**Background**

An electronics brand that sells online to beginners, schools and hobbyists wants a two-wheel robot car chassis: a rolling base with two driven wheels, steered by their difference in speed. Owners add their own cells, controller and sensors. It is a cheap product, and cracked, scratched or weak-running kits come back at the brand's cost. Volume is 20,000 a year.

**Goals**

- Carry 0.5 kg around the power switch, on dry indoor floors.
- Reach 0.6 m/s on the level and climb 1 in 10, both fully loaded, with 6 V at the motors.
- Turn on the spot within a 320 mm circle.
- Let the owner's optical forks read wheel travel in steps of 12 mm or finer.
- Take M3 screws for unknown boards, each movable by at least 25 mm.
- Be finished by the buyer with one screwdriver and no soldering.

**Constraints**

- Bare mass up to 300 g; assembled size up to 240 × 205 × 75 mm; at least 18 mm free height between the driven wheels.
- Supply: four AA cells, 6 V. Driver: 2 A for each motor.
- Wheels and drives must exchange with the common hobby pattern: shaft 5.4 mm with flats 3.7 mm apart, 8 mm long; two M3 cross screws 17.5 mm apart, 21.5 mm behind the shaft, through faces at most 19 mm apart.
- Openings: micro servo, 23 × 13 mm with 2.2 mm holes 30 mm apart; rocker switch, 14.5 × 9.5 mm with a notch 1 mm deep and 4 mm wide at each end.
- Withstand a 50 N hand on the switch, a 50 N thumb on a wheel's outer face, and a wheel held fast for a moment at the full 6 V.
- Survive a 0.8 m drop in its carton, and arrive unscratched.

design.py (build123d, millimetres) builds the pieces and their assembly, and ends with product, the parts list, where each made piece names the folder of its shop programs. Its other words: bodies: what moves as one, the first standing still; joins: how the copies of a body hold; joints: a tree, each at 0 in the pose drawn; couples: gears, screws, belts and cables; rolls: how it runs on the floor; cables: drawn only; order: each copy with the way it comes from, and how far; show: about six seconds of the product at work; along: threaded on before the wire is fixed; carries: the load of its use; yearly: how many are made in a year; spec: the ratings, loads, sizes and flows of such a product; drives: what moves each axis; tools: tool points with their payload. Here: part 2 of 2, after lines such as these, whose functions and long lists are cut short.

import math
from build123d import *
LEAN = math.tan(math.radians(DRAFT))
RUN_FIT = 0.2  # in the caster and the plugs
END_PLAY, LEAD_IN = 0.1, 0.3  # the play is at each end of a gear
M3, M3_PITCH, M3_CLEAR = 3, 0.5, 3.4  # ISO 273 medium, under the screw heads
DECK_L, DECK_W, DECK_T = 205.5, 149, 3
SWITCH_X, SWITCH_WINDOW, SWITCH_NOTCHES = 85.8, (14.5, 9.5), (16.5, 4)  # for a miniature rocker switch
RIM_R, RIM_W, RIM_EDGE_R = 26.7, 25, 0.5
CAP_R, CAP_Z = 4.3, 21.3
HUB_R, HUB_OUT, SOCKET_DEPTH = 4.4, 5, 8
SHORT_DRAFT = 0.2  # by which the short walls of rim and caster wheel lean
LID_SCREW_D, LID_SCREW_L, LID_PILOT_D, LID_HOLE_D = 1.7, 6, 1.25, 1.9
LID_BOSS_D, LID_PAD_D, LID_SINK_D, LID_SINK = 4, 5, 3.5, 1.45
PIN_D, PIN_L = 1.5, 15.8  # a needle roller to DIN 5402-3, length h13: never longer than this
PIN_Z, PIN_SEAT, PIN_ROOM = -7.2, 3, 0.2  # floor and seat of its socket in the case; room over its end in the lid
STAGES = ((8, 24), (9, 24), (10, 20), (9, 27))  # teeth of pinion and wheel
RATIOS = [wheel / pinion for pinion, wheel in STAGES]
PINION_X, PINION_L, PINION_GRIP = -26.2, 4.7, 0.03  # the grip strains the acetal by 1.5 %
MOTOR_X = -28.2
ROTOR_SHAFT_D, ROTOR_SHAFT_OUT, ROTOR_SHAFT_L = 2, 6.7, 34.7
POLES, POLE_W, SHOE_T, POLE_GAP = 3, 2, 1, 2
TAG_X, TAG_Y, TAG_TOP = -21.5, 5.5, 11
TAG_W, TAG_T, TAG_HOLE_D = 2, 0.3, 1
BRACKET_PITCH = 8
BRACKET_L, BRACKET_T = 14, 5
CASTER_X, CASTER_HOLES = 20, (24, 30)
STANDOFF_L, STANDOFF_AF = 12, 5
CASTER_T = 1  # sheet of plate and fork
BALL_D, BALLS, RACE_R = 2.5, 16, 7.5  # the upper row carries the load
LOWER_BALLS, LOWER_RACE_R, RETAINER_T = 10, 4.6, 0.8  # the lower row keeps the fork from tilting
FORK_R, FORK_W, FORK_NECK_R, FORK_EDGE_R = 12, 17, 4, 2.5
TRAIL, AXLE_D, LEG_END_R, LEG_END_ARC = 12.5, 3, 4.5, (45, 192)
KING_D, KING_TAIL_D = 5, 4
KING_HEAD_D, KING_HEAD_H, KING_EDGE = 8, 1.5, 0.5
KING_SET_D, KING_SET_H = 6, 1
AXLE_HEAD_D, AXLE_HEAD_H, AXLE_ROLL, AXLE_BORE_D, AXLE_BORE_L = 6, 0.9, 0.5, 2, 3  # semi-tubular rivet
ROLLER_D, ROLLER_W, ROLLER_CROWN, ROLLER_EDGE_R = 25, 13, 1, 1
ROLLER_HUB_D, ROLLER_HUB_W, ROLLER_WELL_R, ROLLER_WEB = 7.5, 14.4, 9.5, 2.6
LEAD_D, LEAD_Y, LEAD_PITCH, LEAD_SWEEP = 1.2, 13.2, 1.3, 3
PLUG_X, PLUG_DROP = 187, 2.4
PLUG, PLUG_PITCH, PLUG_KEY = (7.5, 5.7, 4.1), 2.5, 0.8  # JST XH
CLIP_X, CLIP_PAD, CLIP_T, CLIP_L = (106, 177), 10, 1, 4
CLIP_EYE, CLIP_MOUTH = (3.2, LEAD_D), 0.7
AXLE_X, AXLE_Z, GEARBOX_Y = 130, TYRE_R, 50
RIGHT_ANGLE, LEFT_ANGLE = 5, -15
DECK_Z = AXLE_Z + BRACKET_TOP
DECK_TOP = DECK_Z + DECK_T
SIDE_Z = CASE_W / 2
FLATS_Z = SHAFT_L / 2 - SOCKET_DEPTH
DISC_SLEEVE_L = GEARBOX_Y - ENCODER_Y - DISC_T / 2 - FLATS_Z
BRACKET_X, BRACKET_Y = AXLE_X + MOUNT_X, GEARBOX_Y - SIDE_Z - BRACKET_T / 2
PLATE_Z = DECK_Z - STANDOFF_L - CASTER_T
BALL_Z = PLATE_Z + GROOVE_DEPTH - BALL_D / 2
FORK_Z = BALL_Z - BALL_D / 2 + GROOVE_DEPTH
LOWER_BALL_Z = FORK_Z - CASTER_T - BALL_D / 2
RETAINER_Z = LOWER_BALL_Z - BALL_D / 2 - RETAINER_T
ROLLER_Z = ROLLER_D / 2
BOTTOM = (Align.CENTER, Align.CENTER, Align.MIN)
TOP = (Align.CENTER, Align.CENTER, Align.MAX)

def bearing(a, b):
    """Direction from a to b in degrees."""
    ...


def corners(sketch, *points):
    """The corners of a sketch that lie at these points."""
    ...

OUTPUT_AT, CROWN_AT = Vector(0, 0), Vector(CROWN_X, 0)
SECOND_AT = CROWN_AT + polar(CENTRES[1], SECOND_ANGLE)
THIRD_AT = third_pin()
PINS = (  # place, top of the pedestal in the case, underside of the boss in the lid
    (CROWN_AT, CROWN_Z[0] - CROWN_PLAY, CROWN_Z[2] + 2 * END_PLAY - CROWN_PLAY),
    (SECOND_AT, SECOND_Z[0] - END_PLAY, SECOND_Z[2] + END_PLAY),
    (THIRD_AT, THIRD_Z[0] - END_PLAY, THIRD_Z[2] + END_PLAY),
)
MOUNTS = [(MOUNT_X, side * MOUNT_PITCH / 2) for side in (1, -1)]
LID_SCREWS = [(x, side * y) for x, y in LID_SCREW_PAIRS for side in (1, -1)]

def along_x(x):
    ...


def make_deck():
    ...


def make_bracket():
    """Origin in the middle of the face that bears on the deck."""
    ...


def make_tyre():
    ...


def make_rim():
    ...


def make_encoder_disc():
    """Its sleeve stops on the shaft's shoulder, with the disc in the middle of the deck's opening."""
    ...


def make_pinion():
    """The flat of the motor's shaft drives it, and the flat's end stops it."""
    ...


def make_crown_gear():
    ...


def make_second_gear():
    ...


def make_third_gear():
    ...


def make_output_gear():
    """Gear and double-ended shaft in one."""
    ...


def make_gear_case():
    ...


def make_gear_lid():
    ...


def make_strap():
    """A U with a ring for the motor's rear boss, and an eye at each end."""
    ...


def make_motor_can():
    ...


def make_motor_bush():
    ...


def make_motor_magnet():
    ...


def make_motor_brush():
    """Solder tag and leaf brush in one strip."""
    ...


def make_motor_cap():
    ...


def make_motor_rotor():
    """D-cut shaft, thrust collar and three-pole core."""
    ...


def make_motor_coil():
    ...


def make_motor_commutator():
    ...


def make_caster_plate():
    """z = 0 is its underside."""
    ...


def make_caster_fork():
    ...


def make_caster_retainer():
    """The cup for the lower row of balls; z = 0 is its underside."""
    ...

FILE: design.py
def make_king_rivet():
    """z = 0 is the shoulder that bears on the plate; the head holds the retainer."""
    neck = RETAINER_Z - PLATE_Z
    with BuildPart() as rivet:
        with BuildSketch(Plane.XZ):
            Polygon((0, neck - KING_HEAD_H), (KING_HEAD_D / 2 - KING_EDGE, neck - KING_HEAD_H), (KING_HEAD_D / 2, neck - KING_HEAD_H + KING_EDGE), (KING_HEAD_D / 2, neck),
                    (KING_D / 2, neck), (KING_D / 2, 0), (KING_TAIL_D / 2, 0), (KING_TAIL_D / 2, CASTER_T), (0, CASTER_T), align=None)
        revolve(axis=Axis.Z)
        with Locations((0, 0, CASTER_T)):
            Cylinder(KING_SET_D / 2, KING_SET_H, align=BOTTOM)
        fillet(rivet.edges().group_by(Axis.Z)[-1], KING_EDGE)
    return rivet.part


def make_caster_wheel():
    r, half, hub, web = ROLLER_D / 2, ROLLER_W / 2, ROLLER_HUB_W / 2, ROLLER_WEB / 2
    bore, well = (AXLE_D + RUN_FIT) / 2, ROLLER_WELL_R
    mouth = bore + hub * LEAN
    side = [(r - ROLLER_CROWN, half), (well, half), (well - SHORT_DRAFT, web), (ROLLER_HUB_D / 2 + SHORT_DRAFT, web),
            (ROLLER_HUB_D / 2, hub), (mouth + LEAD_IN, hub), (mouth, hub - LEAD_IN)]
    with BuildPart() as wheel:
        with BuildSketch(Plane.XZ) as section:
            with BuildLine():
                ThreePointArc((r - ROLLER_CROWN, -half), (r, 0), side[0])
                Polyline(*side, (bore, 0), *[(x, -z) for x, z in reversed(side)])
            make_face()
            fillet(corners(section, *[(x, way * z) for x, z in (side[0], side[2], side[3]) for way in (1, -1)]), ROLLER_EDGE_R)
        revolve(axis=Axis.Z)
    return wheel.part


# ---------------------------------------------------------------- standard parts


def pan_screw(d, length, head_d, head_h, point):
    with BuildPart() as screw:
        with BuildSketch(Plane.XZ):
            with BuildLine():
                shoulder = Polyline((0, head_h), (0, -length), (d / 2 - point[0], -length), (d / 2, point[1] - length), (d / 2, 0), (head_d / 2, 0), (head_d / 2, 0.4 * head_h))
                TangentArc(shoulder @ 1, (0.27 * head_d, head_h), tangent=(0, 1))
                Line((0.27 * head_d, head_h), (0, head_h))
            make_face()
        revolve(axis=Axis.Z)
        with BuildSketch(Plane.XZ, Plane.YZ):  # cross recess
            Polygon((-0.1 * head_d, 0.3 * head_h), (0.1 * head_d, 0.3 * head_h), (0.26 * head_d, head_h), (-0.26 * head_d, head_h), align=None)
        extrude(amount=0.06 * head_d, both=True, mode=Mode.SUBTRACT)
    return screw.part


def make_m3_screw(length):
    return pan_screw(M3, length, 5.6, 2.4, (0.35, 0.35))  # ISO 7045


def make_lid_screw():
    return pan_screw(LID_SCREW_D, LID_SCREW_L, 3.2, 1.4, (0.7, 1.35))


def tapped_hexagon(across, length):
    with BuildPart() as hexagon:
        with BuildSketch():
            RegularPolygon(across / 2, 6, major_radius=False)
            Circle(M3 / 2, mode=Mode.SUBTRACT)
        extrude(amount=length)
        with BuildSketch(Plane.XZ):
            Polygon((0, 0), (across / 2, 0), (across * 0.6, across * 0.06), (across * 0.6, length - across * 0.06), (across / 2, length), (0, length), align=None)
        revolve(axis=Axis.Z, mode=Mode.INTERSECT)
    return hexagon.part


def make_nut():
    """ISO 10511, with a nylon insert."""
    hexagon = tapped_hexagon(5.5, 2.4)
    with BuildPart() as nut:
        add(hexagon)
        with BuildSketch(Plane.XZ):
            Polygon((M3 / 2, 2.4), (2.6, 2.4), (2.6, 3.6), (2.2, 4), (M3 / 2, 4), align=None)
        revolve(axis=Axis.Z)
    return nut.part


def make_standoff():
    return tapped_hexagon(STANDOFF_AF, STANDOFF_L)


def make_gear_pin():
    with BuildPart() as pin:
        Cylinder(PIN_D / 2, PIN_L, align=BOTTOM)
        chamfer(pin.edges().filter_by(GeomType.CIRCLE), PIN_D / 10)
    return pin.part


def make_ball():
    with BuildPart() as ball:
        Sphere(BALL_D / 2)
    return ball.part


def make_caster_axle():
    """As set: only its hollow end is rolled over, against a stop, so that the shank doesn't swell and the legs stay off the hub."""
    end, roll = -FORK_W - AXLE_ROLL, AXLE_D / 2 + 2 * AXLE_ROLL
    with BuildPart() as rivet:
        with BuildSketch(Plane.XZ) as section:
            with BuildLine():
                TangentArc((0, AXLE_HEAD_H), (AXLE_HEAD_D / 2, 0), tangent=(1, 0))
                Polyline((AXLE_HEAD_D / 2, 0), (AXLE_D / 2, 0), (AXLE_D / 2, -FORK_W), (roll, -FORK_W), (roll, end), (AXLE_BORE_D / 2, end),
                         (AXLE_BORE_D / 2, end + AXLE_BORE_L), (0, end + AXLE_BORE_L), (0, AXLE_HEAD_H))
            make_face()
            fillet(corners(section, (roll, end), (AXLE_BORE_D / 2, end)), 0.8 * AXLE_ROLL)
        revolve(axis=Axis.Z)
    return rivet.part


def make_plug():
    """JST XHP-2: the leads enter at x = 0, two ribs key it."""
    length, width, height = PLUG
    with BuildPart() as plug:
        Box(length, width, height, align=(Align.MIN, Align.CENTER, Align.CENTER))
        Box(PLUG_KEY, width + 2 * PLUG_KEY, height, align=(Align.MIN, Align.CENTER, Align.CENTER))
        with Locations((length / 2, 0, -height / 2)), GridLocations(0, width - PLUG_KEY, 1, 2):
            Box(length, PLUG_KEY, PLUG_KEY, align=TOP)
        with BuildSketch(along_x(0), along_x(length)):
            with GridLocations(PLUG_PITCH, 0, 2, 1):
                Rectangle(LEAD_D + RUN_FIT, LEAD_D + RUN_FIT)
        extrude(amount=length / 4, both=True, mode=Mode.SUBTRACT)
    return plug.part


def make_lead_clip():
    """Self-adhesive; z = 0 is the sticky face. The leads slip in sideways under its springy arm."""
    width, height = CLIP_EYE
    with BuildPart() as clip:
        with BuildSketch():
            RectangleRounded(CLIP_PAD, CLIP_PAD, CLIP_T)
        extrude(amount=-CLIP_T)
        with BuildSketch(Plane.YZ):
            with Locations((0, -CLIP_T - height / 2)):
                RectangleRounded(width + 2 * CLIP_T, height + 2 * CLIP_T, CLIP_T)
                Rectangle(width, height, mode=Mode.SUBTRACT)
            with Locations((0, -CLIP_T)):
                Rectangle(width, CLIP_MOUTH, align=(Align.MIN, Align.MAX), mode=Mode.SUBTRACT)
        extrude(amount=CLIP_L / 2, both=True)
    return clip.part


# ---------------------------------------------------------------- assembly


def drive_places(side, angle):
    """Where the pieces of one drive stand, with their teeth in mesh. side: -1 right, 1 left; both lids face inboard."""
    box = Pos(AXLE_X, side * GEARBOX_Y, AXLE_Z) * Rot(side * 90, 0, 0)
    place, turn, driven = {"box": box, "output": box * Rot(Z=angle)}, angle, OUTPUT_AT
    for name, at, stage in (("third", THIRD_AT, 3), ("second", SECOND_AT, 2), ("crown", CROWN_AT, 1)):
        line = bearing(driven, at)
        turn = line + 180 + 180 / STAGES[stage][0] - (turn - line) * RATIOS[stage]
        place[name], driven = box * Pos(at) * Rot(Z=turn), at
    spin = Rot(X=180 / STAGES[0][0] - RATIOS[0] * (turn - 180))
    place["motor"] = box * Pos(MOTOR_X)
    place["rotor"] = place["motor"] * spin
    place["pinion"] = box * Pos(PINION_X) * spin * Rot(Y=90)
    place["rim"] = place["output"] * Rot(X=180) * Pos(Z=FLATS_Z + HUB_OUT)
    return place


RIGHT, LEFT = drive_places(-1, -RIGHT_ANGLE), drive_places(1, LEFT_ANGLE)
DRIVES = (RIGHT, LEFT)
CASTER_POSTS = [Pos(CASTER_X) * at for at in GridLocations(*CASTER_HOLES, 2, 2)]
BRACKETS = [Pos(BRACKET_X, side * BRACKET_Y, DECK_Z) for side in (-1, 1)]

if __name__ == "__main__":
    deck, bracket, rim, tyre, disc = make_deck(), make_bracket(), make_rim(), make_tyre(), make_encoder_disc()
    case, lid, strap, pin, lid_screw = make_gear_case(), make_gear_lid(), make_strap(), make_gear_pin(), make_lid_screw()
    pinion, crown, second, third, output = make_pinion(), make_crown_gear(), make_second_gear(), make_third_gear(), make_output_gear()
    can, bush, magnet, cap, brush = make_motor_can(), make_motor_bush(), make_motor_magnet(), make_motor_cap(), make_motor_brush()
    rotor, coil, commutator = make_motor_rotor(), make_motor_coil(), make_motor_commutator()
    deck_screw, caster_screw, motor_screw, nut = make_m3_screw(8), make_m3_screw(6), make_m3_screw(30), make_nut()
    standoff, ball, plug, clip = make_standoff(), make_ball(), make_plug(), make_lead_clip()
    assembly = Compound(children=[
        Pos(Z=DECK_Z) * deck,  # Deck-1
        *[at * bracket for at in BRACKETS],  # Bracket
        *[at * hole * Pos(Z=DECK_T) * deck_screw for at in BRACKETS for hole in GridLocations(BRACKET_PITCH, 0, 2, 1)],  # Deck screw
        *[at * Pos(Z=DECK_TOP) * deck_screw for at in CASTER_POSTS],  # Deck screw
        *[d["box"] * case for d in DRIVES],  # Gear case
        *[d["box"] * lid for d in DRIVES],  # Gear lid
        *[d["box"] * Pos(x, y, SIDE_Z - LID_SINK) * lid_screw for d in DRIVES for x, y in LID_SCREWS],  # Lid screw
        *[d["box"] * Pos(at.X, at.Y, PIN_Z) * pin for d in DRIVES for at, *_ in PINS],  # Gear pin
        *[d["pinion"] * pinion for d in DRIVES],  # Pinion
        *[d["crown"] * crown for d in DRIVES],  # Crown gear
        *[d["second"] * second for d in DRIVES],  # Second gear
        *[d["third"] * third for d in DRIVES],  # Third gear
        *[d["output"] * output for d in DRIVES],  # Output gear
        *[d["motor"] * can for d in DRIVES],  # Motor can
        *[d["motor"] * bush for d in DRIVES],  # Motor bush
        *[d["motor"] * Rot(X=turn) * magnet for d in DRIVES for turn in (0, 180)],  # Motor magnet
        *[d["motor"] * cap for d in DRIVES],  # Motor cap
        *[d["motor"] * Pos(TAG_X) * Rot(Z=turn) * brush for d in DRIVES for turn in (0, 180)],  # Motor brush
        *[d["rotor"] * rotor for d in DRIVES],  # Motor rotor
        *[d["rotor"] * Rot(X=360 * k / POLES) * coil for d in DRIVES for k in range(POLES)],  # Motor coil
        *[d["rotor"] * commutator for d in DRIVES],  # Motor commutator
        *[d["box"] * strap for d in DRIVES],  # Strap
        *[d["box"] * Pos(x, y, -SIDE_Z) * Rot(X=180) * motor_screw for d in DRIVES for x, y in MOUNTS],  # Motor screw
        *[d["box"] * Pos(x, y, SIDE_Z + BRACKET_T) * nut for d in DRIVES for x, y in MOUNTS],  # Nut
        *[Pos(x, side * LEAD_Y, DECK_Z) * clip for side in (-1, 1) for x in CLIP_X],  # Lead clip
        *[Pos(PLUG_X, side * LEAD_Y, DECK_Z - PLUG_DROP) * plug for side in (-1, 1)],  # Plug
        *[d["output"] * Pos(Z=FLATS_Z + DISC_SLEEVE_L) * disc for d in DRIVES],  # Encoder disc
        *[d["rim"] * rim for d in DRIVES],  # Rim
        *[d["rim"] * Pos(Z=RIM_W / 2) * tyre for d in DRIVES],  # Tyre
        *[at * Pos(Z=DECK_Z - STANDOFF_L) * standoff for at in CASTER_POSTS],  # Standoff
        *[at * Pos(Z=PLATE_Z) * Rot(X=180) * caster_screw for at in CASTER_POSTS],  # Caster screw
        Pos(CASTER_X, 0, PLATE_Z) * make_caster_plate(),  # Caster plate-1
        *[Pos(CASTER_X, 0, BALL_Z) * at * ball for at in PolarLocations(RACE_R, BALLS)],  # Ball
        *[Pos(CASTER_X, 0, LOWER_BALL_Z) * at * ball for at in PolarLocations(LOWER_RACE_R, LOWER_BALLS)],  # Ball
        Pos(CASTER_X, 0, RETAINER_Z) * make_caster_retainer(),  # Caster retainer-1
        Pos(CASTER_X, 0, FORK_Z) * Rot(X=180) * make_caster_fork(),  # Caster fork-1
        Pos(CASTER_X, 0, PLATE_Z) * make_king_rivet(),  # King rivet-1
        Pos(CASTER_X - TRAIL, 0, ROLLER_Z) * Rot(X=90) * make_caster_wheel(),  # Caster wheel-1
        Pos(CASTER_X - TRAIL, -FORK_W / 2, ROLLER_Z) * Rot(X=90) * make_caster_axle(),  # Caster axle-1
    ])

# ---------------------------------------------------------------- product

VOLTS, MOTOR_RPM, FREE_AMPS, STALL_AMPS = 6, 9600, 0.15, 1.5
MOTOR = f"130 brushed DC motor {VOLTS} V {MOTOR_RPM} rpm, {STALL_AMPS} A stalled, with short D-cut shaft {ROTOR_SHAFT_D} x {ROTOR_SHAFT_OUT}"
CASTER = "swivel castor 25 mm, plate 38 x 32, with two greased ball races"
REDUCTION, EFFICIENCY = math.prod(RATIOS), 0.9 ** len(STAGES)
TORQUE_PER_AMP = VOLTS * (1 - FREE_AMPS / STALL_AMPS) / (MOTOR_RPM * math.pi / 30)
# At the wheel. Held fast with the full 6 V at the tags it gives 0.23 N m, for which the gears are sized; on four cells behind a bipolar bridge, about 0.09.
RATED, STALL = 0.03, round(TORQUE_PER_AMP * (STALL_AMPS - FREE_AMPS) * REDUCTION * EFFICIENCY, 2)
FREE_SPEED = round(MOTOR_RPM / REDUCTION * 360 / 60)
YELLOW, WHITE, LIME = "#f4d50c plastic", "#f2f0e8 plastic", "#cfd936 plastic"
SIDES = (("right", 1, -1), ("left", 2, 1))  # name, number of its copies, side
UP, DOWN, BACK = [0, 0, 1], [0, 0, -1], [-1, 0, 0]


def copies(piece, n, each):
    """The copies of a piece in drive n, which has so many of them."""
    return [f"{piece}-{(n - 1) * each + k + 1}" for k in range(each)]


def spot(place):
    return list(place.position)


def stator(n):
    return [f"Motor can-{n}", f"Motor bush-{n}", f"Motor cap-{n}", *copies("Motor magnet", n, 2), *copies("Motor brush", n, 2)]


def armature(n):
    return [f"Motor rotor-{n}", f"Motor commutator-{n}", *copies("Motor coil", n, POLES)]


FORK = ["Caster fork-1", "Caster axle-1", *copies("Ball", 1, BALLS + LOWER_BALLS)]


def drive_bodies(name, n):
    return {f"{name} wheel": [f"Output gear-{n}", f"Rim-{n}", f"Tyre-{n}", f"Encoder disc-{n}"], f"{name} third gear": [f"Third gear-{n}"],
            f"{name} second gear": [f"Second gear-{n}"], f"{name} crown gear": [f"Crown gear-{n}"], f"{name} rotor": [*armature(n), f"Pinion-{n}"]}


def drive_joints(name, n):
    axes = (("wheel", "output", [0, 1, 0]), ("third gear", "third", [0, 1, 0]), ("second gear", "second", [0, 1, 0]), ("crown gear", "crown", [0, 1, 0]), ("rotor", "rotor", [1, 0, 0]))
    return [{"name": f"{name} {body}", "type": "hinge", "on": "frame", "moves": f"{name} {body}", "at": spot(DRIVES[n - 1][key]), "axis": axis} for body, key, axis in axes]


def drive_couples(name, n, side):
    return [{"follows": f"{name} third gear", "drive": f"{name} wheel", "ratio": -RATIOS[3], "between": [f"Third gear-{n}", f"Output gear-{n}"]},
            {"follows": f"{name} second gear", "drive": f"{name} third gear", "ratio": -RATIOS[2], "between": [f"Second gear-{n}", f"Third gear-{n}"]},
            {"follows": f"{name} crown gear", "drive": f"{name} second gear", "ratio": -RATIOS[1], "between": [f"Crown gear-{n}", f"Second gear-{n}"]},
            {"follows": f"{name} rotor", "drive": f"{name} crown gear", "ratio": side * RATIOS[0], "between": [f"Pinion-{n}", f"Crown gear-{n}"]}]


def drive_joins(n):
    return [[f"Pinion-{n}", f"Motor rotor-{n}", "press"], [f"Rim-{n}", f"Output gear-{n}", "press"], [f"Encoder disc-{n}", f"Output gear-{n}", "press"],
            *[[pin, f"Gear case-{n}", "press"] for pin in copies("Gear pin", n, len(PINS))],
            [f"Tyre-{n}", f"Rim-{n}", "press"],  # stretched over the flange, it grips the seat by its own tension
            [f"Strap-{n}", f"Gear case-{n}", "snap"],  # its eyes are stretched over the hooks
            *[[clip, "Deck-1", "glue"] for clip in copies("Lead clip", n, len(CLIP_X))]]  # by their own adhesive pads


def put(pieces, way, travel):
    return {"put": pieces, "from": way, "travel": travel}


def drive_order(name, n, side):
    """The whole drive is built aside. Its wheel is pressed on with the disc's face supported, so that neither gearbox nor bracket takes that force; then it is hung under the deck."""
    inboard, outboard = [0, -side, 0], [0, side, 0]
    return [{"group": f"{name} motor", "steps": [{"put": stator(n) + armature(n)}, put([f"Pinion-{n}"], [1, 0, 0], 10)]},
            {"group": f"{name} road wheel", "steps": [{"put": [f"Rim-{n}"]}, put([f"Tyre-{n}"], outboard, 30)]},
            {"group": f"{name} drive", "steps": [
                {"put": [f"Gear case-{n}"]}, put(copies("Gear pin", n, 3), inboard, 20),
                *[put([f"{gear} gear-{n}"], inboard, 20) for gear in ("Crown", "Second", "Third")], put([f"Output gear-{n}"], inboard, 32),
                put([f"Gear lid-{n}"], inboard, 22), put(copies("Lid screw", n, len(LID_SCREWS)), inboard, 15),
                put([f"@{name} motor"], BACK, 22), put([f"Strap-{n}"], BACK, 32),
                put([f"Bracket-{n}"], inboard, 15), put(copies("Motor screw", n, 2), outboard, 35), put(copies("Nut", n, 2), inboard, 12),
                put([f"Encoder disc-{n}"], inboard, 12), put([f"@{name} road wheel"], outboard, 20)]},
            put([f"@{name} drive"], DOWN, 35), put(copies("Deck screw", n, 2), UP, 15),
            put(copies("Lead clip", n, len(CLIP_X)), DOWN, 10),
            put([f"Plug-{n}"], DOWN, 10)]  # it hangs on its leads, which were soldered to the motor beforehand


def motor_leads(n, side):
    """Red and black, 125 long, from the solder tags through two clips to the plug. The right motor's are swapped at its tags, so that plus on red drives both wheels forward."""
    leads = []
    for pole, finish in ((1, "red plastic"), (-1, "black plastic")):
        x, y, z = spot(DRIVES[n - 1]["motor"] * Pos(TAG_X, side * pole * TAG_Y, TAG_TOP - TAG_W / 4))
        lane, level, inboard, ahead = side * LEAD_Y + pole * LEAD_PITCH / 2, DECK_Z - CLIP_T - LEAD_D / 2, [0, -side, 0], [1, 0, 0]
        leads.append({"d": LEAD_D, "finish": finish, "through": [
            ["frame", [x, y, z], inboard], ["frame", [x + LEAD_SWEEP + side * pole * PLUG_PITCH / 2, (y + lane) / 2, (z + level) / 2], [0.4, -side, (level - z) / 15]],
            ["frame", [CLIP_X[0] - CLIP_PAD, lane, level], ahead], ["frame", [CLIP_X[1] + CLIP_L / 2, lane, level], ahead],
            ["frame", [PLUG_X + 1, side * LEAD_Y + pole * PLUG_PITCH / 2, DECK_Z - PLUG_DROP], ahead]]})
    return leads


product = {
    "name": "Two-wheel robot car chassis",
    "yearly": 20000,
    "pieces": {
        "Deck": {"folder": "deck", "material": "acrylic", "finish": "#1b1b1e plastic"},
        "Bracket": {"folder": "bracket", "material": "aluminium 6061-T6", "finish": "aluminium"},
        "Gear case": {"folder": "gear_case", "material": "ABS", "finish": LIME},
        "Gear lid": {"folder": "gear_lid", "material": "ABS", "finish": LIME},
        "Pinion": {"folder": "pinion", "material": "acetal (POM)", "finish": WHITE},
        "Crown gear": {"folder": "crown_gear", "material": "PA6", "finish": WHITE},
        "Second gear": {"folder": "second_gear", "material": "acetal (POM)", "finish": WHITE},
        "Third gear": {"folder": "third_gear", "material": "PA6", "finish": WHITE},
        "Output gear": {"folder": "output_gear", "material": "acetal (POM)", "finish": WHITE},
        "Strap": {"folder": "strap", "material": "TPU", "finish": "clear"},
        "Encoder disc": {"folder": "encoder_disc", "material": "ABS", "finish": "black plastic"},
        "Rim": {"folder": "rim", "material": "ABS", "finish": YELLOW},
        "Tyre": {"folder": "tyre", "material": "rubber NR", "finish": "black rubber"},
        "Caster plate": {"bought": CASTER, "material": "steel", "finish": "zinc steel", "grams": 8.5},
        "Caster fork": {"bought": CASTER, "material": "steel", "finish": "zinc steel", "grams": 8.5},
        "Caster retainer": {"bought": CASTER, "material": "steel", "finish": "zinc steel", "grams": 1},
        "King rivet": {"bought": CASTER, "material": "steel", "finish": "zinc steel", "grams": 1.7},
        "Ball": {"bought": CASTER, "material": "steel", "finish": "chrome", "grams": 0.064},
        "Caster axle": {"bought": CASTER, "material": "steel", "finish": "zinc steel", "grams": 1},
        "Caster wheel": {"bought": CASTER, "material": "PP", "finish": WHITE, "grams": 3.3},
        "Motor can": {"bought": MOTOR, "material": "steel", "finish": "zinc steel", "grams": 5.5},
        "Motor bush": {"bought": MOTOR, "material": "bronze", "finish": "bronze", "grams": 0.2},
        "Motor magnet": {"bought": MOTOR, "material": "ferrite", "finish": "dark grey paint", "grams": 2},
        "Motor cap": {"bought": MOTOR, "material": "PA6", "finish": "#e6dbc3 plastic", "grams": 0.9},
        "Motor brush": {"bought": MOTOR, "material": "phosphor bronze", "finish": "copper", "grams": 0.07},
        "Motor rotor": {"bought": MOTOR, "material": "steel", "finish": "steel", "grams": 4.5},
        "Motor coil": {"bought": MOTOR, "material": "copper", "finish": "copper", "grams": 0.6},
        "Motor commutator": {"bought": MOTOR, "material": "copper", "finish": "copper", "grams": 0.2},
        "Gear pin": {"bought": f"loose needle roller {PIN_D} x {PIN_L}, DIN 5402-3 form B", "material": "bearing steel 100Cr6", "finish": "steel", "grams": 0.22},
        "Lid screw": {"bought": "TAPPING 1.7x6"},
        # All M3 screws but the caster's are seated with 0.12 N m above their locking torque, which the acrylic and the ABS bear for good.
        "Deck screw": {"bought": "ISO7045 M3x8", "finish": "zinc steel"},  # with a nylon locking patch, as liquid locker crazes acrylic
        "Caster screw": {"bought": "ISO7045 M3x6", "finish": "zinc steel"},  # seated with 0.6 N m in liquid locker, which cures before the acrylic comes near
        "Motor screw": {"bought": "ISO7045 M3x30", "finish": "zinc steel"},
        "Nut": {"bought": "ISO10511 M3", "finish": "zinc steel"},
        "Standoff": {"bought": "hexagon standoff M3 x 12, female both ends", "material": "brass", "finish": "brass", "grams": 1.5,
                     "threads": [{"male": False, "d": M3, "pitch": M3_PITCH, "from": [0, 0, 0], "to": [0, 0, STANDOFF_L]}]},
        "Plug": {"bought": "JST XHP-2 plug, 3 A, with two leads", "material": "PA6", "finish": WHITE, "grams": 0.2},
        "Lead clip": {"bought": "self-adhesive cable clip 10 x 10", "material": "PA6", "finish": "black plastic", "grams": 0.15},
    },
    "bodies": {
        "frame": ["Deck-1"],
        **{body: members for name, n, _ in SIDES for body, members in drive_bodies(name, n).items()},
        "caster fork": FORK,
        "caster wheel": ["Caster wheel-1"],
    },
    "joins": [*drive_joins(1), *drive_joins(2)],
    "joints": [
        *[joint for name, n, _ in SIDES for joint in drive_joints(name, n)],
        {"name": "caster swivel", "type": "hinge", "on": "frame", "moves": "caster fork", "at": [CASTER_X, 0, BALL_Z], "axis": UP},
        {"name": "caster wheel", "type": "hinge", "on": "caster fork", "moves": "caster wheel", "at": [CASTER_X - TRAIL, 0, ROLLER_Z], "axis": [0, 1, 0]},
    ],
    "couples": [couple for side in SIDES for couple in drive_couples(*side)],
    "drives": [{"joint": f"{name} wheel", "by": [f"Motor can-{n}", f"Motor rotor-{n}"], "rated": RATED, "peak": STALL, "speed": FREE_SPEED} for name, n, _ in SIDES],
    "tools": [{"on": "Deck-1", "at": [SWITCH_X, 0, DECK_TOP], "payload_kg": 0.5}],
    "rolls": {"along": [1, 0, 0], "wheels": [["right wheel", "Tyre-1"], ["left wheel", "Tyre-2"], ["caster wheel", "Caster wheel-1"]]},
    # One rail: 6 V, 3 A peak, from the owner's four AA cells and rocker switch, which is the stop; the bare chassis has neither.
    # Right motor: 6 V, 0.15 A free, 1.5 A stalled; one H-bridge channel of the owner's driver, Plug-1, two leads of 0.2 mm2.
    # Left motor: the same, on the second channel, Plug-2.
    # The leads are stowed under the deck. Out of the front clips, they go up through the cable hole, with 50 to spare for the driver.
    # No brakes or fans. The encoder discs are passive; the owner's optical forks go into the cross-shaped openings.
    "cables": [lead for _, n, side in SIDES for lead in motor_leads(n, side)],
    "order": [
        {"put": ["Deck-1"]},
        *[step for side in SIDES for step in drive_order(*side)],
        {"group": "caster", "steps": [  # built aside with its standoffs, so that the buyer needs no spanner
            {"put": ["Caster plate-1", "King rivet-1", "Caster retainer-1", *FORK, "Caster wheel-1"]},
            put(copies("Standoff", 1, 4), UP, 15), put(copies("Caster screw", 1, 4), DOWN, 35)]},
        put(["@caster"], DOWN, 20), put(copies("Deck screw", 2, 4), UP, 15),
    ],
    "show": [{"move": {"roll": 300}, "seconds": 2},
             {"move": {"roll": 300 - 2 * TRAIL, "caster swivel": 180}, "seconds": 0.8},
             {"move": {"roll": -2 * TRAIL}, "seconds": 2},
             {"move": {"roll": 0, "caster swivel": 360}, "seconds": 0.8}],
    "carries": [{"on": ["Deck-1"], "newtons": 5}],
    "spec": {"grams": 265, "volts": VOLTS,
             "loads": [*[{"joint": f"{name} wheel", "newton_metres": STALL} for name, _, _ in SIDES],
                       {"on": "Deck-1", "newtons": 50, "way": DOWN, "at": [SWITCH_X, 0, DECK_TOP]},  # a hand presses the switch home
                       {"on": "Rim-1", "newtons": 50, "way": [0, 1, 0], "at": spot(RIGHT["rim"] * Pos(Z=CAP_Z))}]},  # a thumb on the wheel's cap
}
